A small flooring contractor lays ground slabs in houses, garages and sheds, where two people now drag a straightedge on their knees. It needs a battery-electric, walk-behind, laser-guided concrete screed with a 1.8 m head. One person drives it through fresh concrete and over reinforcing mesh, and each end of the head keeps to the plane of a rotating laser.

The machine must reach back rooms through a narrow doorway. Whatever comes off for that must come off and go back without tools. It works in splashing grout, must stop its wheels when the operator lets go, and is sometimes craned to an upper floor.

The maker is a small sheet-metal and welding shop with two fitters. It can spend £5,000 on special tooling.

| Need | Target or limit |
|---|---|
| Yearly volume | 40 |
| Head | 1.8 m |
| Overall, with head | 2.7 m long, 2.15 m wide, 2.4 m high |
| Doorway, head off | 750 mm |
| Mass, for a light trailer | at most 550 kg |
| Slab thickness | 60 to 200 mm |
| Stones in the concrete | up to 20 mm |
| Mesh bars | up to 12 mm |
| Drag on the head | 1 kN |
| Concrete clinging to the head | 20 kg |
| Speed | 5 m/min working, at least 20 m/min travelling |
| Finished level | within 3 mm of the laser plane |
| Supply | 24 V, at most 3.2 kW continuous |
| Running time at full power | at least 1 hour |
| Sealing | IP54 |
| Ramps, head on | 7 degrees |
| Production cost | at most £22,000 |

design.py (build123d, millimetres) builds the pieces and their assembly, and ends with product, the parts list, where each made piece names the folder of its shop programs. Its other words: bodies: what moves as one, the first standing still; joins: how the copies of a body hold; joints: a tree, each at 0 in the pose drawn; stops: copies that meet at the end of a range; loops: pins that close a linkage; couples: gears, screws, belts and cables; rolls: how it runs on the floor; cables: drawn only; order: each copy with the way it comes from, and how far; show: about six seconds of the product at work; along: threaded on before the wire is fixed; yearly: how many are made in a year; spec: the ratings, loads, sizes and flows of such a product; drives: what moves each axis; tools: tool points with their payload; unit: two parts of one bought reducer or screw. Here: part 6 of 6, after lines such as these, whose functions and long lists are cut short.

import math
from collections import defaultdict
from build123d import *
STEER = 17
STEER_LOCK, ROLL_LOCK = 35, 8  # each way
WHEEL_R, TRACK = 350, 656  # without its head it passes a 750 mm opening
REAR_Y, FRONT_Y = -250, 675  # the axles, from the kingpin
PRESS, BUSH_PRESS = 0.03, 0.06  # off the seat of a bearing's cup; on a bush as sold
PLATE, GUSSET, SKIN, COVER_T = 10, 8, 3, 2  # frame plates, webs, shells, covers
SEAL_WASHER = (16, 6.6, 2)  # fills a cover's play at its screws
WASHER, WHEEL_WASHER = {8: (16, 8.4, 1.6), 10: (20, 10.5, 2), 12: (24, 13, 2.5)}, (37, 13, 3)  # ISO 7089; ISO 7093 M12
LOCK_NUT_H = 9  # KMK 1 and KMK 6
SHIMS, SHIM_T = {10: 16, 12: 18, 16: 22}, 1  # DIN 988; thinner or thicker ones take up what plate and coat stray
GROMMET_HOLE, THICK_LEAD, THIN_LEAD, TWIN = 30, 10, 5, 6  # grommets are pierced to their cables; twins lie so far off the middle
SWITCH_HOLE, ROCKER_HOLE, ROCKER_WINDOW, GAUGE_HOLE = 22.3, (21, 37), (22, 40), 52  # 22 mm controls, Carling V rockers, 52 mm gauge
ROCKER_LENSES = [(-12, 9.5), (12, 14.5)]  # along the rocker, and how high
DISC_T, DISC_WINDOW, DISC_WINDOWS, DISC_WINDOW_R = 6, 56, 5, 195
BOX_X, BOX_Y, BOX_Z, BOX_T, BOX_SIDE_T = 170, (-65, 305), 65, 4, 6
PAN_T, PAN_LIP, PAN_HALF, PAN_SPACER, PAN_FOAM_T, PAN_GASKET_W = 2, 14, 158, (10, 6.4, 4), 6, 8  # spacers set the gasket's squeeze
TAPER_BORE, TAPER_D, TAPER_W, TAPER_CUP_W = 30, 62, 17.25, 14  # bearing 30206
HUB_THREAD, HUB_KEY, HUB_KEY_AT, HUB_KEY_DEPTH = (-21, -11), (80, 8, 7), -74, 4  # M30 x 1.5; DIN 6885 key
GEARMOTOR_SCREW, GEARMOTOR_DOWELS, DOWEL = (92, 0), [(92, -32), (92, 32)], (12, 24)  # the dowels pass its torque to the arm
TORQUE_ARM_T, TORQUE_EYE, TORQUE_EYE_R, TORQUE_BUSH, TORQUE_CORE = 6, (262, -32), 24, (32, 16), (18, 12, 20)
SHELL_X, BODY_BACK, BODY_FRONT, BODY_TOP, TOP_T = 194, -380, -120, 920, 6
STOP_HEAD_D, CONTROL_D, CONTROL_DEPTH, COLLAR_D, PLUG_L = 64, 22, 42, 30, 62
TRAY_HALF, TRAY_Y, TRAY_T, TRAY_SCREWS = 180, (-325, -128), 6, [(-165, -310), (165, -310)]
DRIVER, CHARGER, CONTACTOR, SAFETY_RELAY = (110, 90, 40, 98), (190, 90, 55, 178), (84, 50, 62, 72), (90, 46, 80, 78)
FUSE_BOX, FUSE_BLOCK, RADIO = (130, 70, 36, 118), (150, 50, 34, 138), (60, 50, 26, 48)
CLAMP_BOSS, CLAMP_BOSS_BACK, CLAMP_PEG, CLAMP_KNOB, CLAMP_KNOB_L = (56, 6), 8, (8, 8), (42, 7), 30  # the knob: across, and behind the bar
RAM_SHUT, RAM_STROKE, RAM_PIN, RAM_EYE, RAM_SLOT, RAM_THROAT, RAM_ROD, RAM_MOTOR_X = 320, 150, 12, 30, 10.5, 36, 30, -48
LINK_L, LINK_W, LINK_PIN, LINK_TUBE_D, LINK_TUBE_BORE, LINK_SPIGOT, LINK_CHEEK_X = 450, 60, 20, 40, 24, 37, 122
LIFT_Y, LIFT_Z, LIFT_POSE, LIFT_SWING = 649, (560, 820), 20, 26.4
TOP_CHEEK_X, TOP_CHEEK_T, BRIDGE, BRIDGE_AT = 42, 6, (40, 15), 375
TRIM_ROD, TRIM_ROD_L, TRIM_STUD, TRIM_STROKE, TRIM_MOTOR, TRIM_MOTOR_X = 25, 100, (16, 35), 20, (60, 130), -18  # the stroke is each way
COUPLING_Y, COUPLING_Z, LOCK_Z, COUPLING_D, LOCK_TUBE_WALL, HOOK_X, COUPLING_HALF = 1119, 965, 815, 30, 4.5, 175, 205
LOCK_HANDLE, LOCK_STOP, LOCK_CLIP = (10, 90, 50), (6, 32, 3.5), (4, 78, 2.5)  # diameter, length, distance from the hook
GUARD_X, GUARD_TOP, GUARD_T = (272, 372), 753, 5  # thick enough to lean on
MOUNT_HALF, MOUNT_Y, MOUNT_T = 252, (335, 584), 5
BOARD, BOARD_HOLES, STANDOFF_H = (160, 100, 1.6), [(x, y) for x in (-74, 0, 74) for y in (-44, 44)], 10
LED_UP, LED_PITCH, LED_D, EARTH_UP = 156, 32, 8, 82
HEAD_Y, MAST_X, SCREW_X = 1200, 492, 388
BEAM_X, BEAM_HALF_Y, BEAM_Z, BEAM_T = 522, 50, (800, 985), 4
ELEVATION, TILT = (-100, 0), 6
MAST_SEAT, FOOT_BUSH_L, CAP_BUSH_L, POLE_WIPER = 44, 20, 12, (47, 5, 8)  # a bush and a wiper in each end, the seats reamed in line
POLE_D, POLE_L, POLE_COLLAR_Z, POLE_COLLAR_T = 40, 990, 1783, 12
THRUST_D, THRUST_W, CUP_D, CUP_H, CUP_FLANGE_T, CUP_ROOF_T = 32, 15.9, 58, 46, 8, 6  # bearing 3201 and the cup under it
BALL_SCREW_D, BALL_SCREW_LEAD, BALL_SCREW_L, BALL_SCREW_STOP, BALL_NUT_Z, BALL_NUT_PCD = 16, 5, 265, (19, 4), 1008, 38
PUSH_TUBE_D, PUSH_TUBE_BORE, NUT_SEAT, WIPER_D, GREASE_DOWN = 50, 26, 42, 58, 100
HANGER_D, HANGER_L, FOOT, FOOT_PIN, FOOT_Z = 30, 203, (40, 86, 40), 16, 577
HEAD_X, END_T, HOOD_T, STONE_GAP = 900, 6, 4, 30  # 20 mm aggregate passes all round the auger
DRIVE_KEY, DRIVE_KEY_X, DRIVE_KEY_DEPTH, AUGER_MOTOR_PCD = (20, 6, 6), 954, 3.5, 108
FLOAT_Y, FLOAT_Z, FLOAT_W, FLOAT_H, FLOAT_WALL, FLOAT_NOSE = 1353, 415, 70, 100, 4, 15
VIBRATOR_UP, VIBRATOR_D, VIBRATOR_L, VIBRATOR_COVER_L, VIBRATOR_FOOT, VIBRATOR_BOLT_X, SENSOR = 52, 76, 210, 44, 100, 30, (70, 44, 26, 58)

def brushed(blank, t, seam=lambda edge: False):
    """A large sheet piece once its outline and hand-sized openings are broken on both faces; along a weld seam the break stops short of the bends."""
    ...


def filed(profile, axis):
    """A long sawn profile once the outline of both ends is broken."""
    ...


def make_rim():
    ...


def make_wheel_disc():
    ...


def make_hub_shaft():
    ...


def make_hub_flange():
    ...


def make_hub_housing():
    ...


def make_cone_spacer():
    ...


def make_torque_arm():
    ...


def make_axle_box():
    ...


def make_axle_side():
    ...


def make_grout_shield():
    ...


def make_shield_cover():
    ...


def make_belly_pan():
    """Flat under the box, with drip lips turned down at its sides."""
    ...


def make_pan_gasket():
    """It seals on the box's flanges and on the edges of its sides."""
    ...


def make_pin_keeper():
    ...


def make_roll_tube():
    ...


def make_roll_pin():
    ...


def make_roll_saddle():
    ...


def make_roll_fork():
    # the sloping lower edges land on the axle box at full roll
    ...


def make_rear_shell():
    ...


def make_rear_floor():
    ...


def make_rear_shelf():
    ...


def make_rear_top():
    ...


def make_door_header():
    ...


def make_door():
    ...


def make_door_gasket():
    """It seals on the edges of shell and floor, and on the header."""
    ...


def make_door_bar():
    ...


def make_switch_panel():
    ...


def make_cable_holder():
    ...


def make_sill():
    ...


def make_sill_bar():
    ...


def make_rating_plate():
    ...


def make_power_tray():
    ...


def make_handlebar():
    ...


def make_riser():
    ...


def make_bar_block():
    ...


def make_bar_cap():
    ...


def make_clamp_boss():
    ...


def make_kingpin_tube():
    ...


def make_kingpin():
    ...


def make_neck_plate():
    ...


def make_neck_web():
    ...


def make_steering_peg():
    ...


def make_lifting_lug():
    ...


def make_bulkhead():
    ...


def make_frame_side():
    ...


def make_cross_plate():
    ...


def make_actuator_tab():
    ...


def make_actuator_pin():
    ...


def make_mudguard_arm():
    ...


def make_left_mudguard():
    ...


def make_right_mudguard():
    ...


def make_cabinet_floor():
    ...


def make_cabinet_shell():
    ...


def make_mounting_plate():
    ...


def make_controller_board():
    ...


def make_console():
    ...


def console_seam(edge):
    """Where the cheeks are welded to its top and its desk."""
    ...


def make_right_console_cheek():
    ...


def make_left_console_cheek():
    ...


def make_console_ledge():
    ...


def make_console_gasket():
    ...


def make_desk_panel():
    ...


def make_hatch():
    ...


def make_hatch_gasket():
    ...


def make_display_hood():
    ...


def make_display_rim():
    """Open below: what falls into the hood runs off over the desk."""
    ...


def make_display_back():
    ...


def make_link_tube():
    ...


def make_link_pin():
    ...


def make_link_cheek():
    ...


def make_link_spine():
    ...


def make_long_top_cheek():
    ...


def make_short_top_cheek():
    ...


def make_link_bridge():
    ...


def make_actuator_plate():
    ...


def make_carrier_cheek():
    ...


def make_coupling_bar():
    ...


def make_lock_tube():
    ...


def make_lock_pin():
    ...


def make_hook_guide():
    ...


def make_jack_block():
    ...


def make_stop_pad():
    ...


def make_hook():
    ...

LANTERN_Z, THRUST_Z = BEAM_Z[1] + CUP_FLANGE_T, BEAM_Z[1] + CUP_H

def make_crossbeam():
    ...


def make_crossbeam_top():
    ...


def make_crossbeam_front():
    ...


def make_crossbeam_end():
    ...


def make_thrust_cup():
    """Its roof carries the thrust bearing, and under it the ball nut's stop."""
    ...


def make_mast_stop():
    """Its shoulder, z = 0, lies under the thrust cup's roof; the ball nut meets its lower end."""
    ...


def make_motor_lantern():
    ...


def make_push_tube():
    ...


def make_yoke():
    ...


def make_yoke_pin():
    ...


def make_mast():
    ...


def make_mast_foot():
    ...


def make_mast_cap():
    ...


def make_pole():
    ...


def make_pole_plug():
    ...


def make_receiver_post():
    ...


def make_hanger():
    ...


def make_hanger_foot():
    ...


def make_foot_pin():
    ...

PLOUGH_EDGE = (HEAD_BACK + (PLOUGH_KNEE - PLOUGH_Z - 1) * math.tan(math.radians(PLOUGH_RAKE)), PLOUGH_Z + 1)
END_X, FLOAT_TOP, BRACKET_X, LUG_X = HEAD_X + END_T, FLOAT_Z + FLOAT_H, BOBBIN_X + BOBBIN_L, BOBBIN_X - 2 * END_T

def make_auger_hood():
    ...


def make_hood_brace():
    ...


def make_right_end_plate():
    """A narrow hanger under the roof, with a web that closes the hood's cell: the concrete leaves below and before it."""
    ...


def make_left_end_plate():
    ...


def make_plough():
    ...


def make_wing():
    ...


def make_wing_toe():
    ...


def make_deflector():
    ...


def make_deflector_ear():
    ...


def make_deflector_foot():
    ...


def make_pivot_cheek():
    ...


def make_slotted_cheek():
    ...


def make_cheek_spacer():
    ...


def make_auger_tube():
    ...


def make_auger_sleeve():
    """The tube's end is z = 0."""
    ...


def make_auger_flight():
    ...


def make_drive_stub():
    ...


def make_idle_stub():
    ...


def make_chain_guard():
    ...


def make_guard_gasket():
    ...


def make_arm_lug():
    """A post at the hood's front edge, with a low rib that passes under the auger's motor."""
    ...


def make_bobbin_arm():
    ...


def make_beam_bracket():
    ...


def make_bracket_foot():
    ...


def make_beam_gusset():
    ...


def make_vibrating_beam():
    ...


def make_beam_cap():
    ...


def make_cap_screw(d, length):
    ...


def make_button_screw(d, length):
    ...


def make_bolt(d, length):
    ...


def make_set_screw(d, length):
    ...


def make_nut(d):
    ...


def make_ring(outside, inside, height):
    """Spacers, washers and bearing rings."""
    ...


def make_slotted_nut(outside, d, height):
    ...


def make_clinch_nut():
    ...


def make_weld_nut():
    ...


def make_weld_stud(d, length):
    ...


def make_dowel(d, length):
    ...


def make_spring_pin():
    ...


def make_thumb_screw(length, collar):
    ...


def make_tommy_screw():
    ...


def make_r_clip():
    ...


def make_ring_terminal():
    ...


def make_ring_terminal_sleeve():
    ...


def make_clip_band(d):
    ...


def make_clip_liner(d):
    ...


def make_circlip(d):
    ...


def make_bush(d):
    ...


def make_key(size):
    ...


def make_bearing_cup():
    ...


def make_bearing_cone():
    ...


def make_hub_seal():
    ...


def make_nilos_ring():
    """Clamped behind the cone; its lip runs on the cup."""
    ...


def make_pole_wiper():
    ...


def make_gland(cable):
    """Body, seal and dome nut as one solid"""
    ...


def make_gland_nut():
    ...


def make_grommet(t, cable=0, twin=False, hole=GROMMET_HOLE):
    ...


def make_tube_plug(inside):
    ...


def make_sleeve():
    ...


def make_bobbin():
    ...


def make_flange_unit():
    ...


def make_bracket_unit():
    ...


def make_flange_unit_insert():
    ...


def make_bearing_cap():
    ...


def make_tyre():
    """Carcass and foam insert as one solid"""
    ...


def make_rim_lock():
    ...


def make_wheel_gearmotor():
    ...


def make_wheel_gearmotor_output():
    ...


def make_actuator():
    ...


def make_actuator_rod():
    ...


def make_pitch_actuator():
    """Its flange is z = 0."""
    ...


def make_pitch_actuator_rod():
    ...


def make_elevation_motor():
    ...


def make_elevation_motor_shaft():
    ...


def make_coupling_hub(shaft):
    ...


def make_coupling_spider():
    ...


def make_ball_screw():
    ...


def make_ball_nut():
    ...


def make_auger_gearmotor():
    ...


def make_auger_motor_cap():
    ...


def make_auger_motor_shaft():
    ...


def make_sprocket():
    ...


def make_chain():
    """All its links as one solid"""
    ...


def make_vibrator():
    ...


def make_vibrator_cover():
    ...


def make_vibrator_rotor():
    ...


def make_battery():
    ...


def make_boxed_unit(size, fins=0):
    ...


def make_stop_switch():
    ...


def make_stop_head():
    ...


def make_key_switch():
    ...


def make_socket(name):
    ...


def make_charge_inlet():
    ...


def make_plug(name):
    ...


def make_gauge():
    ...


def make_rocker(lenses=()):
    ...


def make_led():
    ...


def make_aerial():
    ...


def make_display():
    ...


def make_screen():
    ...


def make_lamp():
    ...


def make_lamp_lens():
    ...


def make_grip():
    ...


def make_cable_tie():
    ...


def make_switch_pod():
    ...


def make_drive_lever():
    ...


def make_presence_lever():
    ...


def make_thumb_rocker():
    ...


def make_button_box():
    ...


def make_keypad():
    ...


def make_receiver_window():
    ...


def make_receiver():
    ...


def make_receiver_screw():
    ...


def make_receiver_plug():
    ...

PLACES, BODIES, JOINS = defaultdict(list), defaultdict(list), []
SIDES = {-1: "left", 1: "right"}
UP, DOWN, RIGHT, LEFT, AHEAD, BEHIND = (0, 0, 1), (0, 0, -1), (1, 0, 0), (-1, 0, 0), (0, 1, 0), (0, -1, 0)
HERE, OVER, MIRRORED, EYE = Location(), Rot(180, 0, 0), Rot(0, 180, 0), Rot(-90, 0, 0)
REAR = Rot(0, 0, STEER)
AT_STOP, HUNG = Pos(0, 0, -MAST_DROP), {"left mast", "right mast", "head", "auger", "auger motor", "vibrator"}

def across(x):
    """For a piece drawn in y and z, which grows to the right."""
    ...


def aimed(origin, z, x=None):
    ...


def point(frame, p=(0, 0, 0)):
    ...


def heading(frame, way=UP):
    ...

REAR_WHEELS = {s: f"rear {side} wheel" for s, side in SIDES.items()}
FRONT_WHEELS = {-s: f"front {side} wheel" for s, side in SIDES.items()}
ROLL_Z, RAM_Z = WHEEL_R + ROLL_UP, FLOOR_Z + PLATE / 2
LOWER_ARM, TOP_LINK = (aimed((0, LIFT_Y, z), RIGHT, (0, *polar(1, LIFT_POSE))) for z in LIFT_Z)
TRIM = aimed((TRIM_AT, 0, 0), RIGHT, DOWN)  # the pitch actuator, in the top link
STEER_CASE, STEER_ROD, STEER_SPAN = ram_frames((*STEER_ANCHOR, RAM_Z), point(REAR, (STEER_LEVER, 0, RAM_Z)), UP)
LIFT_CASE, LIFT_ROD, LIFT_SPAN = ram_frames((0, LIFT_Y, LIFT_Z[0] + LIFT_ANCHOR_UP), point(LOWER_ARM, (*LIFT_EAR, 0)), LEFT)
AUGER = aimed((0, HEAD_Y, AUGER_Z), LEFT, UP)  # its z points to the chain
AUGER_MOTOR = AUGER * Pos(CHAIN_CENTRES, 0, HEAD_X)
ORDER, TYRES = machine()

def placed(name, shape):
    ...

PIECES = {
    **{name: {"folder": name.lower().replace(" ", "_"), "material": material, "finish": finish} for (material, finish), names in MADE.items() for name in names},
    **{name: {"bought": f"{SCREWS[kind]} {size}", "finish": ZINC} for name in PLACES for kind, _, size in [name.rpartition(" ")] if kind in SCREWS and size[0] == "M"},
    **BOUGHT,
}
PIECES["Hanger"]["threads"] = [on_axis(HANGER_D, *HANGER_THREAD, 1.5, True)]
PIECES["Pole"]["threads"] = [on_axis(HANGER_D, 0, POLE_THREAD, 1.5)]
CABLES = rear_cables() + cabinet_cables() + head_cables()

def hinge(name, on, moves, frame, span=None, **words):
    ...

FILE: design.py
def slide(name, on, moves, frame, span):
    return {**hinge(name, on, moves, frame, span), "type": "slide"}


def pinned(a, b, frame):
    return {"between": [a, b], "at": point(frame), "axis": list(heading(frame))}


def part_of(piece, body):
    return next(copy for copy in BODIES[body] if copy.rpartition("-")[0] == piece)


def wheel_drive(body):
    output = part_of("Wheel gearmotor output", body)
    return {"joint": body, "by": [output.replace(" output", ""), output], "rated": 300, "peak": 600, "speed": 60, "brake": True}


SPIN = Rot(0, 90, 0)
FEET = {s: AT_STOP * aimed((s * MAST_X, HEAD_Y, FOOT_Z), AHEAD) for s in SIDES}
JOINTS = [
    hinge("steer", "front frame", "rear body", Pos(0, 0, RAM_Z), [-STEER_LOCK - STEER, STEER_LOCK - STEER]),
    hinge("roll axis", "rear body", "rear axle", REAR * aimed((0, REAR_Y, ROLL_Z), AHEAD), [-ROLL_LOCK, ROLL_LOCK], holds_by="load"),  # free: the ground under its wheels sets it
    *[hinge(body, "rear axle", body, REAR * Pos(s * TRACK / 2, REAR_Y, WHEEL_R) * SPIN) for s, body in REAR_WHEELS.items()],
    *[hinge(body, "front frame", body, Pos(-s * TRACK / 2, FRONT_Y, WHEEL_R) * SPIN) for s, body in FRONT_WHEELS.items()],
    hinge("steering swivel", "front frame", "steering actuator", STEER_CASE * EYE, [-10, 10]),
    slide("steering stroke", "steering actuator", "steering rod", STEER_CASE, [RAM_SHUT - STEER_SPAN, RAM_SHUT + RAM_STROKE - STEER_SPAN]),
    hinge("lift", "front frame", "lower arm", LOWER_ARM, [-LIFT_SWING - LIFT_POSE, LIFT_SWING - LIFT_POSE]),
    hinge("top link", "front frame", "top link", TOP_LINK, [-LIFT_SWING - LIFT_POSE, LIFT_SWING - LIFT_POSE]),
    slide("pitch", "top link", "top link end", TOP_LINK * TRIM, [-TRIM_STROKE, TRIM_STROKE]),
    hinge("carrier", "lower arm", "carrier", LOWER_ARM * Pos(LINK_L, 0, 0), [LIFT_POSE - LIFT_SWING, LIFT_POSE + LIFT_SWING]),
    hinge("lift swivel", "front frame", "lift actuator", LIFT_CASE * EYE, [-10, 45]),
    slide("lift stroke", "lift actuator", "lift rod", LIFT_CASE, [RAM_SHUT - LIFT_SPAN, RAM_SHUT + RAM_STROKE - LIFT_SPAN]),
    *[slide(f"{side} elevation", "carrier", f"{side} mast", Pos(s * MAST_X, HEAD_Y, BEAM_Z[0]), list(ELEVATION)) for s, side in SIDES.items()],
    *[hinge(f"{side} screw", "carrier", f"{side} screw", Pos(s * SCREW_X, HEAD_Y, LANTERN_Z)) for s, side in SIDES.items()],
    hinge("tilt", "left mast", "head", FEET[-1], [-TILT, TILT]),
    hinge("auger", "head", "auger", AT_STOP * AUGER),
    hinge("auger motor", "head", "auger motor", AT_STOP * AUGER_MOTOR),
    hinge("vibrator", "head", "vibrator", AT_STOP * across(0) * Pos(FLOAT_Y, FLOAT_TOP + VIBRATOR_UP)),
]

if __name__ == "__main__":
    assembly = Compound(children=[
        *placed("Axle box", brushed(make_axle_box(), BOX_T)),  # Axle box
        *placed("Grout shield", make_grout_shield()),  # Grout shield
        *placed("Belly pan", brushed(make_belly_pan(), PAN_T)),  # Belly pan
        *placed("Rear shell", brushed(make_rear_shell(), SKIN)),  # Rear shell
        *placed("Door header", make_door_header()),  # Door header
        *placed("Riser", make_riser()),  # Riser
        *placed("Door", brushed(make_door(), COVER_T)),  # Door
        *placed("Door bar", brushed(make_door_bar(), SKIN)),  # Door bar
        *placed("Sill", brushed(make_sill(), SKIN)),  # Sill
        *placed("Sill bar", brushed(make_sill_bar(), TOP_T)),  # Sill bar
        *placed("Mast foot", make_mast_foot()),  # Mast foot
        *placed("Mast cap", make_mast_cap()),  # Mast cap
        *placed("Auger hood", brushed(make_auger_hood(), HOOD_T)),  # Auger hood
        *placed("Hood brace", make_hood_brace()),  # Hood brace
        *placed("Auger tube", make_auger_tube()),  # Auger tube
        *placed("Auger sleeve", make_auger_sleeve()),  # Auger sleeve
        *placed("Auger flight", make_auger_flight()),  # Auger flight
        *placed("Cable holder", make_cable_holder()),  # Cable holder
        *placed("Switch panel", brushed(make_switch_panel(), COVER_T)),  # Switch panel
        *placed("Cabinet floor", brushed(make_cabinet_floor(), COVER_T)),  # Cabinet floor
        *placed("Cabinet shell", brushed(make_cabinet_shell(), COVER_T)),  # Cabinet shell
        *placed("Console", brushed(make_console(), COVER_T, console_seam)),  # Console
        *placed("Left console cheek", brushed(make_left_console_cheek(), COVER_T)),  # Left console cheek
        *placed("Right console cheek", brushed(make_right_console_cheek(), COVER_T)),  # Right console cheek
        *placed("Console ledge", brushed(make_console_ledge(), COVER_T)),  # Console ledge
        *placed("Hatch", make_hatch()),  # Hatch
        *placed("Display hood", brushed(make_display_hood(), COVER_T)),  # Display hood
        *placed("Display rim", brushed(make_display_rim(), COVER_T)),  # Display rim
        *placed("Display back", brushed(make_display_back(), COVER_T)),  # Display back
        *placed("Crossbeam", brushed(make_crossbeam(), BEAM_T)),  # Crossbeam
        *placed("Crossbeam top", brushed(make_crossbeam_top(), BEAM_T)),  # Crossbeam top
        *placed("Crossbeam front", brushed(make_crossbeam_front(), SKIN)),  # Crossbeam front
        *placed("Crossbeam end", make_crossbeam_end()),  # Crossbeam end
        *placed("Stop pad", make_stop_pad()),  # Stop pad
        *placed("Beam bracket", make_beam_bracket()),  # Beam bracket
        *placed("Bracket foot", make_bracket_foot()),  # Bracket foot
        *placed("Beam gusset", make_beam_gusset()),  # Beam gusset
        *placed("Axle side", brushed(make_axle_side(), BOX_SIDE_T)),  # Axle side
        *placed("Roll tube", make_roll_tube()),  # Roll tube
        *placed("Roll saddle", brushed(make_roll_saddle(), PLATE)),  # Roll saddle
        *placed("Roll fork", brushed(make_roll_fork(), PLATE)),  # Roll fork
        *placed("Rear floor", brushed(make_rear_floor(), PLATE)),  # Rear floor
        *placed("Rear shelf", brushed(make_rear_shelf(), PLATE)),  # Rear shelf
        *placed("Rear top", brushed(make_rear_top(), TOP_T)),  # Rear top
        *placed("Left mudguard", brushed(make_left_mudguard(), GUARD_T)),  # Left mudguard
        *placed("Right mudguard", brushed(make_right_mudguard(), GUARD_T)),  # Right mudguard
        *placed("Mast", make_mast()),  # Mast
        *placed("Left end plate", brushed(make_left_end_plate(), END_T)),  # Left end plate
        *placed("Right end plate", make_right_end_plate()),  # Right end plate
        *placed("Plough", brushed(make_plough(), HOOD_T)),  # Plough
        *placed("Wing", make_wing()),  # Wing
        *placed("Wing toe", make_wing_toe()),  # Wing toe
        *placed("Deflector", make_deflector()),  # Deflector
        *placed("Deflector ear", make_deflector_ear()),  # Deflector ear
        *placed("Deflector foot", make_deflector_foot()),  # Deflector foot
        *placed("Drive stub", make_drive_stub()),  # Drive stub
        *placed("Idle stub", make_idle_stub()),  # Idle stub
        *placed("Arm lug", make_arm_lug()),  # Arm lug
        *placed("Bobbin arm", brushed(make_bobbin_arm(), END_T)),  # Bobbin arm
        *placed("Hub flange", make_hub_flange()),  # Hub flange
        *placed("Hub housing", make_hub_housing()),  # Hub housing
        *placed("Cone spacer", make_cone_spacer()),  # Cone spacer

        *placed("Torque arm", make_torque_arm()),  # Torque arm
        *placed("Kingpin tube", make_kingpin_tube()),  # Kingpin tube
        *placed("Neck plate", brushed(make_neck_plate(), GUSSET)),  # Neck plate
        *placed("Neck web", brushed(make_neck_web(), GUSSET)),  # Neck web
        *placed("Steering peg", make_steering_peg()),  # Steering peg
        *placed("Lifting lug", make_lifting_lug()),  # Lifting lug
        *placed("Bulkhead", brushed(make_bulkhead(), GUSSET)),  # Bulkhead
        *placed("Frame side", brushed(make_frame_side(), PLATE)),  # Frame side
        *placed("Cross plate", brushed(make_cross_plate(), PLATE)),  # Cross plate
        *placed("Mudguard arm", make_mudguard_arm()),  # Mudguard arm
        *placed("Actuator tab", make_actuator_tab()),  # Actuator tab
        *placed("Link tube", make_link_tube()),  # Link tube
        *placed("Link cheek", brushed(make_link_cheek(), GUSSET)),  # Link cheek
        *placed("Link spine", brushed(make_link_spine(), PLATE)),  # Link spine
        *placed("Long top cheek", brushed(make_long_top_cheek(), TOP_CHEEK_T)),  # Long top cheek
        *placed("Short top cheek", make_short_top_cheek()),  # Short top cheek
        *placed("Link bridge", make_link_bridge()),  # Link bridge
        *placed("Actuator plate", make_actuator_plate()),  # Actuator plate
        *placed("Carrier cheek", brushed(make_carrier_cheek(), PLATE)),  # Carrier cheek
        *placed("Coupling bar", filed(make_coupling_bar(), Axis.Z)),  # Coupling bar
        *placed("Lock tube", make_lock_tube()),  # Lock tube
        *placed("Hook guide", make_hook_guide()),  # Hook guide
        *placed("Jack block", make_jack_block()),  # Jack block
        *placed("Hook", make_hook()),  # Hook
        *placed("Hanger", make_hanger()),  # Hanger
        *placed("Hanger foot", make_hanger_foot()),  # Hanger foot
        *placed("Pivot cheek", make_pivot_cheek()),  # Pivot cheek
        *placed("Slotted cheek", make_slotted_cheek()),  # Slotted cheek
        *placed("Handlebar", make_handlebar()),  # Handlebar
        *placed("Hub shaft", make_hub_shaft()),  # Hub shaft
        *placed("Kingpin", make_kingpin()),  # Kingpin
        *placed("Roll pin", make_roll_pin()),  # Roll pin
        *placed("Link pin", make_link_pin()),  # Link pin
        *placed("Actuator pin", make_actuator_pin()),  # Actuator pin
        *placed("Yoke pin", make_yoke_pin()),  # Yoke pin
        *placed("Foot pin", make_foot_pin()),  # Foot pin
        *placed("Lock pin", make_lock_pin()),  # Lock pin
        *placed("Pin keeper", make_pin_keeper()),  # Pin keeper
        *placed("Shield cover", make_shield_cover()),  # Shield cover
        *placed("Cheek spacer", make_cheek_spacer()),  # Cheek spacer
        *placed("Pole", make_pole()),  # Pole
        *placed("Pole plug", make_pole_plug()),  # Pole plug
        *placed("Rating plate", make_rating_plate()),  # Rating plate
        *placed("Rim", make_rim()),  # Rim
        *placed("Wheel disc", brushed(make_wheel_disc(), DISC_T)),  # Wheel disc
        *placed("Motor lantern", make_motor_lantern()),  # Motor lantern
        *placed("Yoke", make_yoke()),  # Yoke
        *placed("Receiver post", make_receiver_post()),  # Receiver post
        *placed("Power tray", brushed(make_power_tray(), TRAY_T)),  # Power tray
        *placed("Mounting plate", brushed(make_mounting_plate(), MOUNT_T)),  # Mounting plate
        *placed("Push tube", make_push_tube()),  # Push tube
        *placed("Thrust cup", make_thrust_cup()),  # Thrust cup
        *placed("Mast stop", make_mast_stop()),  # Mast stop
        *placed("Beam cap", make_beam_cap()),  # Beam cap
        *placed("Bar block", make_bar_block()),  # Bar block
        *placed("Bar cap", make_bar_cap()),  # Bar cap
        *placed("Clamp boss", make_clamp_boss()),  # Clamp boss
        *placed("Vibrating beam", filed(make_vibrating_beam(), Axis.X)),  # Vibrating beam
        *placed("Desk panel", brushed(make_desk_panel(), COVER_T)),  # Desk panel
        *placed("Chain guard", make_chain_guard()),  # Chain guard
        *placed("Console gasket", make_console_gasket()),  # Console gasket
        *placed("Hatch gasket", make_hatch_gasket()),  # Hatch gasket
        *placed("Door gasket", make_door_gasket()),  # Door gasket
        *placed("Guard gasket", make_guard_gasket()),  # Guard gasket
        *placed("Pan gasket", make_pan_gasket()),  # Pan gasket
        *placed("Controller board", make_controller_board()),  # Controller board
        *placed("Button screw M6x12", make_button_screw(6, 12)),  # Button screw M6x12
        *placed("Cap screw M4x8", make_cap_screw(4, 8)),  # Cap screw M4x8
        *placed("Lock nut M6", make_nut(6)),  # Lock nut M6
        *placed("Cap screw M6x16", make_cap_screw(6, 16)),  # Cap screw M6x16
        *placed("Cap screw M8x20", make_cap_screw(8, 20)),  # Cap screw M8x20
        *placed("Cap screw M8x16", make_cap_screw(8, 16)),  # Cap screw M8x16
        *placed("Cap screw M6x12", make_cap_screw(6, 12)),  # Cap screw M6x12
        *placed("Cap screw M3x16", make_cap_screw(3, 16)),  # Cap screw M3x16
        *placed("Cap screw M5x16", make_cap_screw(5, 16)),  # Cap screw M5x16
        *placed("Button screw M6x10", make_button_screw(6, 10)),  # Button screw M6x10
        *placed("Bolt M6x10", make_bolt(6, 10)),  # Bolt M6x10
        *placed("Bolt M6x16", make_bolt(6, 16)),  # Bolt M6x16
        *placed("Cap screw M10x90", make_cap_screw(10, 90)),  # Cap screw M10x90
        *placed("Cap screw M10x40", make_cap_screw(10, 40)),  # Cap screw M10x40
        *placed("Bolt M12x25", make_bolt(12, 25)),  # Bolt M12x25
        *placed("Nut M16", make_nut(16)),  # Nut M16
        *placed("Button screw M6x16", make_button_screw(6, 16)),  # Button screw M6x16
        *placed("Cap screw M5x20", make_cap_screw(5, 20)),  # Cap screw M5x20
        *placed("Cap screw M6x25", make_cap_screw(6, 25)),  # Cap screw M6x25
        *placed("Cap screw M4x16", make_cap_screw(4, 16)),  # Cap screw M4x16
        *placed("Bolt M8x20", make_bolt(8, 20)),  # Bolt M8x20
        *placed("Bolt M8x30", make_bolt(8, 30)),  # Bolt M8x30
        *placed("Bolt M8x35", make_bolt(8, 35)),  # Bolt M8x35
        *placed("Lock nut M8", make_nut(8)),  # Lock nut M8
        *placed("Set screw M6x4", make_set_screw(6, 4)),  # Set screw M6x4
        *placed("Bolt M10x30", make_bolt(10, 30)),  # Bolt M10x30
        *placed("Bolt M10x120", make_bolt(10, 120)),  # Bolt M10x120
        *placed("Lock nut M10", make_nut(10)),  # Lock nut M10
        *placed("Set screw M6x10", make_set_screw(6, 10)),  # Set screw M6x10
        *placed("Set screw M8x12", make_set_screw(8, 12)),  # Set screw M8x12
        *placed("Cap screw M8x55", make_cap_screw(8, 55)),  # Cap screw M8x55
        *placed("Cap screw M8x25", make_cap_screw(8, 25)),  # Cap screw M8x25
        *placed("Cap screw M8x100", make_cap_screw(8, 100)),  # Cap screw M8x100
        *placed("Bolt M12x45", make_bolt(12, 45)),  # Bolt M12x45
        *placed("Lock nut M12", make_nut(12)),  # Lock nut M12
        *placed("Tyre", make_tyre()),  # Tyre
        *placed("Rim lock", make_rim_lock()),  # Rim lock
        *placed("Wheel washer", make_ring(*WHEEL_WASHER)),  # Wheel washer
        *placed("Wheel gearmotor", make_wheel_gearmotor()),  # Wheel gearmotor
        *placed("Wheel gearmotor output", make_wheel_gearmotor_output()),  # Wheel gearmotor output
        *placed("Bearing cup", make_bearing_cup()),  # Bearing cup
        *placed("Bearing cone", make_bearing_cone()),  # Bearing cone
        *placed("Hub seal", make_hub_seal()),  # Hub seal
        *placed("Nilos ring", make_nilos_ring()),  # Nilos ring
        *placed("Torque bush", make_ring(TORQUE_BUSH[0] + BUSH_PRESS, TORQUE_CORE[0], TORQUE_BUSH[1])),  # Torque bush
        *placed("Torque bush core", make_ring(TORQUE_CORE[0], TORQUE_CORE[1] + 0.2, TORQUE_CORE[2])),  # Torque bush core
        *placed("Weld nut", make_weld_nut()),  # Weld nut
        *placed("Bearing nut", make_slotted_nut(45, TAPER_BORE, LOCK_NUT_H)),  # Bearing nut
        *placed("Spindle nut", make_slotted_nut(22, 12, LOCK_NUT_H)),  # Spindle nut
        *placed("Hub key", make_key(HUB_KEY)),  # Hub key
        *placed("Drive key", make_key(DRIVE_KEY)),  # Drive key
        *placed("Bush 20", make_bush(20)),  # Bush 20
        *placed("Bush 30", make_bush(30)),  # Bush 30
        *placed("Circlip 12", make_circlip(12)),  # Circlip 12
        *placed("Circlip 16", make_circlip(16)),  # Circlip 16
        *placed("Circlip 28", make_circlip(28)),  # Circlip 28
        *placed("Shim 10", make_ring(SHIMS[10], 10.1, SHIM_T)),  # Shim 10
        *placed("Shim 12", make_ring(SHIMS[12], 12.1, SHIM_T)),  # Shim 12
        *placed("Shim 16", make_ring(SHIMS[16], 16.1, SHIM_T)),  # Shim 16
        *placed("Foot bush", make_ring(MAST_SEAT + BUSH_PRESS, POLE_D, FOOT_BUSH_L)),  # Foot bush
        *placed("Cap bush", make_ring(MAST_SEAT + BUSH_PRESS, POLE_D, CAP_BUSH_L)),  # Cap bush
        *placed("Pole wiper", make_pole_wiper()),  # Pole wiper
        *placed("Spring pin", make_spring_pin()),  # Spring pin
        *placed("Actuator", make_actuator()),  # Actuator
        *placed("Actuator rod", make_actuator_rod()),  # Actuator rod
        *placed("Pitch actuator", make_pitch_actuator()),  # Pitch actuator
        *placed("Pitch actuator rod", make_pitch_actuator_rod()),  # Pitch actuator rod
        *placed("Elevation motor", make_elevation_motor()),  # Elevation motor
        *placed("Elevation motor shaft", make_elevation_motor_shaft()),  # Elevation motor shaft
        *placed("Screw hub", make_coupling_hub(10)),  # Screw hub
        *placed("Motor hub", make_coupling_hub(8)),  # Motor hub
        *placed("Coupling spider", make_coupling_spider()),  # Coupling spider
        *placed("Ball screw", make_ball_screw()),  # Ball screw
        *placed("Ball nut", make_ball_nut()),  # Ball nut
        *placed("Thrust bearing outer ring", make_ring(THRUST_D, 23, THRUST_W)),  # Thrust bearing outer ring
        *placed("Thrust bearing inner ring", make_ring(22.8, 12, THRUST_W)),  # Thrust bearing inner ring
        *placed("Wiper", make_grommet(BEAM_T, PUSH_TUBE_D, hole=WIPER_D)),  # Wiper
        *placed("Auger gearmotor", make_auger_gearmotor()),  # Auger gearmotor
        *placed("Auger motor cap", make_auger_motor_cap()),  # Auger motor cap
        *placed("Auger motor shaft", make_auger_motor_shaft()),  # Auger motor shaft
        *placed("Sprocket", make_sprocket()),  # Sprocket
        *placed("Chain", make_chain()),  # Chain
        *placed("Flange unit", make_flange_unit()),  # Flange unit
        *placed("Flange unit insert", make_flange_unit_insert()),  # Flange unit insert
        *placed("Bracket unit", make_bracket_unit()),  # Bracket unit
        *placed("Bracket unit insert", make_flange_unit_insert()),  # Bracket unit insert
        *placed("Bearing cap", make_bearing_cap()),  # Bearing cap
        *placed("Bobbin", make_bobbin()),  # Bobbin
        *placed("Vibrator", make_vibrator()),  # Vibrator
        *placed("Vibrator cover", make_vibrator_cover()),  # Vibrator cover
        *placed("Vibrator rotor", make_vibrator_rotor()),  # Vibrator rotor
        *placed("Battery", make_battery()),  # Battery
        *placed("Charger", make_boxed_unit(CHARGER, 8)),  # Charger
        *placed("Motor driver", make_boxed_unit(DRIVER, 6)),  # Motor driver
        *placed("Contactor", make_boxed_unit(CONTACTOR)),  # Contactor
        *placed("Safety relay", make_boxed_unit(SAFETY_RELAY)),  # Safety relay
        *placed("Fuse box", make_boxed_unit(FUSE_BOX)),  # Fuse box
        *placed("Radio", make_boxed_unit(RADIO)),  # Radio
        *placed("Fuse block", make_boxed_unit(FUSE_BLOCK)),  # Fuse block
        *placed("Slope sensor", make_boxed_unit(SENSOR)),  # Slope sensor
        *placed("Spacer", make_ring(6, 3.2, STANDOFF_H)),  # Spacer
        *placed("Pan spacer", make_ring(*PAN_SPACER)),  # Pan spacer
        *placed("Power gland", make_gland(8)),  # Power gland
        *placed("Signal gland", make_gland(THIN_LEAD)),  # Signal gland
        *placed("Gland nut", make_gland_nut()),  # Gland nut
        *placed("Sleeve", make_sleeve()),  # Sleeve
        *placed("Stop switch", make_stop_switch()),  # Stop switch
        *placed("Stop head", make_stop_head()),  # Stop head
        *placed("Key switch", make_key_switch()),  # Key switch
        *placed("Left elevation socket", make_socket("Left elevation")),  # Left elevation socket
        *placed("Right elevation socket", make_socket("Right elevation")),  # Right elevation socket
        *placed("Left receiver socket", make_socket("Left receiver")),  # Left receiver socket
        *placed("Right receiver socket", make_socket("Right receiver")),  # Right receiver socket
        *placed("Auger socket", make_socket("Auger")),  # Auger socket
        *placed("Vibrator socket", make_socket("Vibrator")),  # Vibrator socket
        *placed("Hall socket", make_socket("Hall")),  # Hall socket
        *placed("Slope socket", make_socket("Slope")),  # Slope socket
        *placed("Left elevation plug", make_plug("Left elevation")),  # Left elevation plug
        *placed("Right elevation plug", make_plug("Right elevation")),  # Right elevation plug
        *placed("Left receiver plug", make_plug("Left receiver")),  # Left receiver plug
        *placed("Right receiver plug", make_plug("Right receiver")),  # Right receiver plug
        *placed("Auger plug", make_plug("Auger")),  # Auger plug
        *placed("Vibrator plug", make_plug("Vibrator")),  # Vibrator plug
        *placed("Hall plug", make_plug("Hall")),  # Hall plug
        *placed("Slope plug", make_plug("Slope")),  # Slope plug
        *placed("Charge inlet", make_charge_inlet()),  # Charge inlet
        *placed("Panel nut", make_slotted_nut(28, CONTROL_D, 3.5)),  # Panel nut
        *placed("Panel nut 28", make_slotted_nut(34, 28, 3.5)),  # Panel nut 28
        *placed("Panel nut 36", make_slotted_nut(42, 36, 3.5)),  # Panel nut 36
        *placed("Battery gauge", make_gauge()),  # Battery gauge
        *placed("Gauge nut", make_slotted_nut(62, GAUGE_HOLE - 0.2, 8)),  # Gauge nut
        *placed("Rocker", make_rocker()),  # Rocker
        *placed("Lens rocker", make_rocker(ROCKER_LENSES)),  # Lens rocker
        *placed("Red rocker", make_rocker()),  # Red rocker
        *placed("Indicator", make_led()),  # Indicator
        *placed("Indicator nut", make_slotted_nut(11, LED_D, 2)),  # Indicator nut
        *placed("Aerial", make_aerial()),  # Aerial
        *placed("Display", make_display()),  # Display
        *placed("Screen", make_screen()),  # Screen
        *placed("Lamp", make_lamp()),  # Lamp
        *placed("Lamp lens", make_lamp_lens()),  # Lamp lens
        *placed("Grip", make_grip()),  # Grip
        *placed("Cable tie", make_cable_tie()),  # Cable tie
        *placed("Left switch pod", make_switch_pod()),  # Left switch pod
        *placed("Right switch pod", make_switch_pod()),  # Right switch pod
        *placed("Left drive lever", make_drive_lever()),  # Left drive lever
        *placed("Right drive lever", make_drive_lever()),  # Right drive lever
        *placed("Presence lever", make_presence_lever()),  # Presence lever
        *placed("Thumb rocker", make_thumb_rocker()),  # Thumb rocker
        *placed("Button box", make_button_box()),  # Button box
        *placed("Keypad", make_keypad()),  # Keypad
        *placed("Receiver", make_receiver()),  # Receiver
        *placed("Receiver window", make_receiver_window()),  # Receiver window
        *placed("Receiver screw", make_receiver_screw()),  # Receiver screw
        *placed("Receiver plug", make_receiver_plug()),  # Receiver plug
        *placed("Cabinet grommet", make_grommet(COVER_T, THICK_LEAD, twin=True)),  # Cabinet grommet
        *placed("Body grommet", make_grommet(SKIN, THICK_LEAD, twin=True)),  # Body grommet
        *placed("Axle grommet", make_grommet(BOX_T, THICK_LEAD, twin=True)),  # Axle grommet
        *placed("Top grommet", make_grommet(TOP_T, THIN_LEAD, twin=True)),  # Top grommet
        *placed("Single grommet", make_grommet(COVER_T, THIN_LEAD)),  # Single grommet
        *placed("Blind grommet", make_grommet(SKIN)),  # Blind grommet
        *placed("Release grommet", make_grommet(BOX_T)),  # Release grommet
        *placed("Clip band 8", make_clip_band(8)),  # Clip band 8
        *placed("Clip band 12", make_clip_band(12)),  # Clip band 12
        *placed("Clip band 10", make_clip_band(10)),  # Clip band 10
        *placed("Clip band 15", make_clip_band(15)),  # Clip band 15
        *placed("Clip liner 8", make_clip_liner(8)),  # Clip liner 8
        *placed("Clip liner 12", make_clip_liner(12)),  # Clip liner 12
        *placed("Clip liner 10", make_clip_liner(10)),  # Clip liner 10
        *placed("Clip liner 15", make_clip_liner(15)),  # Clip liner 15
        *placed("Sealing washer", make_ring(*SEAL_WASHER)),  # Sealing washer
        *placed("Tube plug", make_tube_plug(PUSH_TUBE_BORE)),  # Tube plug
        *placed("Bar plug", make_tube_plug(COUPLING_D - 2 * LOCK_TUBE_WALL)),  # Bar plug
        *placed("Dowel 12x24", make_dowel(*DOWEL)),  # Dowel 12x24
        *placed("Dowel 10x90", make_dowel(*LOCK_HANDLE[:2])),  # Dowel 10x90
        *placed("Dowel 6x32", make_dowel(*LOCK_STOP[:2])),  # Dowel 6x32
        *placed("R-clip", make_r_clip()),  # R-clip
        *placed("Tommy screw", make_tommy_screw()),  # Tommy screw
        *placed("Clamp knob", make_thumb_screw(CLAMP_KNOB_L, collar=True)),  # Clamp knob
        *placed("Hatch knob", make_thumb_screw(12, collar=False)),  # Hatch knob
        *placed("Clinch nut", make_clinch_nut()),  # Clinch nut
        *placed("Washer M8", make_ring(*WASHER[8])),  # Washer M8
        *placed("Washer M10", make_ring(*WASHER[10])),  # Washer M10
        *placed("Washer M12", make_ring(*WASHER[12])),  # Washer M12
        *placed("Hanger nut", make_nut(HANGER_D)),  # Hanger nut
        *placed("Earth stud", make_weld_stud(6, 16)),  # Earth stud
        *placed("Plough stud", make_weld_stud(8, 20)),  # Plough stud
        *placed("Ring terminal", make_ring_terminal()),  # Ring terminal
        *placed("Ring terminal sleeve", make_ring_terminal_sleeve()),  # Ring terminal sleeve
    ])

product = {
    "name": "Laser-guided concrete screed",
    "yearly": 40,
    "pieces": PIECES,
    "bodies": dict(BODIES),
    "joins": JOINS,
    "joints": JOINTS,
    "stops": [{"joint": "roll axis", "at": s * ROLL_LOCK, "between": ["Roll fork-1", part_of("Axle box", "rear axle")]} for s in SIDES],
    # Past their ranges the steering meets its peg, the actuators their end switches, and each ball nut its screw's stop or the one under the thrust cup.
    "loops": [
        pinned("steering rod", "rear body", STEER_ROD * EYE),
        pinned("lift rod", "lower arm", LIFT_ROD * EYE),
        pinned("top link end", "carrier", TOP_LINK * Pos(LINK_L, 0, 0)),
        {**pinned("head", "right mast", FEET[1]), "type": "slot", "along": list(RIGHT)},
    ],
    "couples": [
        *[{"follows": f"{side} screw", "drive": f"{side} elevation", "ratio": -360 / BALL_SCREW_LEAD, "unit": True,
           "between": [part_of("Ball screw", f"{side} screw"), part_of("Ball nut", f"{side} mast")]} for side in SIDES.values()],
        {"follows": "auger motor", "drive": "auger", "between": ["Sprocket-2", "Sprocket-1"], "belt": "Chain-1"},
    ],
    "drives": [
        *[wheel_drive(body) for body in TYRES],
        # brake: the three actuators hold by their self-locking screws
        {"joint": "steer", "by": ["Actuator-1", "Actuator rod-1"], "rated": 540, "peak": 700, "speed": 13, "brake": True},
        {"joint": "lift", "by": ["Actuator-2", "Actuator rod-2"], "rated": 800, "peak": 1040, "speed": 9, "brake": True},
        {"joint": "pitch", "by": ["Pitch actuator-1", "Pitch actuator rod-1"], "rated": 5000, "peak": 6500, "speed": 10, "brake": True},
        *[{"joint": f"{side} elevation", "by": [f"Elevation motor-{k}", f"Elevation motor shaft-{k}"], "rated": 2000, "peak": 3600, "speed": 62, "brake": True}
          for k, side in enumerate(SIDES.values(), 1)],
        {"joint": "auger", "by": ["Auger gearmotor-1", "Auger motor shaft-1"], "rated": 21, "peak": 35, "speed": 1800},
        {"joint": "vibrator", "by": ["Vibrator-1", "Vibrator rotor-1"], "rated": 0.6, "peak": 1.5, "speed": 18000},
    ],
    "tools": [{"on": "Plough-1", "at": point(AT_STOP, (0, *PLOUGH_EDGE)), "payload_kg": 20}],  # concrete that clings to the head
    "rolls": {"along": list(AHEAD), "wheels": [[body, tyre] for body, tyre in TYRES.items()]},
    # Rails. 24 V power: battery, 25.6 V 200 Ah; 200 A fuse and two contactors in series; 35 mm2 cores to the front fuse block. Each driver has a 60 A fuse, the auger's 80 A, the pitch actuator 30 A.
    #   24 V control, taken off before the contactors through the door's key: a 10 A blade fuse to the board (2.3 A drawn), and a 3 A one to the safety relay and the coils.
    #   On the board each branch has a self-resetting fuse: logic, drivers, rear body, display, indicators, lamps, slope sensor and each receiver. 5 V 0.5 A: the board's converter, behind a diode and a store.
    #   230 V: inlet to charger only; the inlet's earth goes to the charger's case and to a stud in the body. The charger feeds the battery through a 30 A fuse.
    # Drivers, 2 x 60 A, each with two brake outputs and two encoder inputs; one cable to a motor carries its phases, brake and encoder.
    #   On the tray: rear wheels (20 A each, 40 A for seconds), through the rear body's left grommet and the axle box's; its terminals take the handlebar's other contacts and the gauge.
    #   In the cabinet: front wheels (likewise), and steering and lift (18 A, potentiometers, end switches), through the floor's grommets;
    #   left elevation (15 A) and auger (55 A in 3 x 10 mm2, Hall lead of its own), and right elevation (15 A) and vibrator (20 A), by the front sockets, each with its own shell, contacts or key.
    #   An elevation lead has 11 cores: three phases, two for the brake and six for the encoder. The pitch actuator (12 A) has its driver inside, and takes power and CAN through the front gland.
    # Board: CAN to drivers, battery, radio, display, receivers and slope sensor; inputs for the desk's key and rockers and for the safety relay's two reports; outputs for lamps, indicators and the coils' return.
    # Stop: the button's two contacts go to the safety relay, whose two outputs feed one contactor each. Either contactor cuts every drive, and all spring brakes fall in.
    #   The relay closes again only when the door's red rocker is pressed and let go, and only if both mirror contacts report open contactors. The board can open them, but not close them. There is no fan.
    # Presence lever: its two contacts go to the relay's second input, which is wired to the safe-off inputs of the wheels', auger's and vibrator's drivers.
    #   The masts follow the laser only while it is held, 2 m from the yokes; from the desk they move only while a rocker is pressed.
    # With the head down, the wheels are limited to a pull of 1.5 kN and to 5 m/min, at which the plough leaves the auger 0.75 L/s; a stalled auger is backed off.
    # With the lift above its carrying height they keep to 5 m/min too, and at every height until the ramp test has set it.
    # The slope sensor's pitch steers the pitch actuator, so that plough, auger and beam keep their steps while the wheels ride over bars.
    # Without power: a socket spanner releases each wheel's brake through its grommet, and a key winds lift and steering.
    "cables": CABLES,
    "order": ORDER,
    "show": [
        {"move": {"steer": -STEER, "roll": 400, "pitch": 0}, "seconds": 1.2},
        {"move": {"lift": -29, "pitch": 0}, "seconds": 1.2},
        {"move": {"left elevation": -40, "right elevation": -40, "pitch": 0, "auger": 360}, "seconds": 1},
        {"move": {"roll": 150, "auger": 1080, "vibrator": 2880, "left elevation": -55, "right elevation": -25, "pitch": 8}, "seconds": 1.4, "steady": True},
        {"move": {"roll": -90, "auger": 1800, "vibrator": 5760, "left elevation": -30, "right elevation": -55, "pitch": -8}, "seconds": 1.2, "steady": True},
        {"move": {"lift": 0, "pitch": 0, "left elevation": 0, "right elevation": 0, "steer": 0}, "seconds": 1.2},
    ],
    # ip: cabinet, hatches, belly pans and the rear body's door have gaskets, and every lead a grommet, a gland or a sealed socket
    "spec": {"grams": 440000, "size": [2350, 1920, 2040], "volts": 24, "watts": 3200, "ip": 54,
             "loads": [{"on": "Plough-1", "newtons": 1000, "way": list(AHEAD), "at": point(AT_STOP, (0, *PLOUGH_EDGE))}]},
}
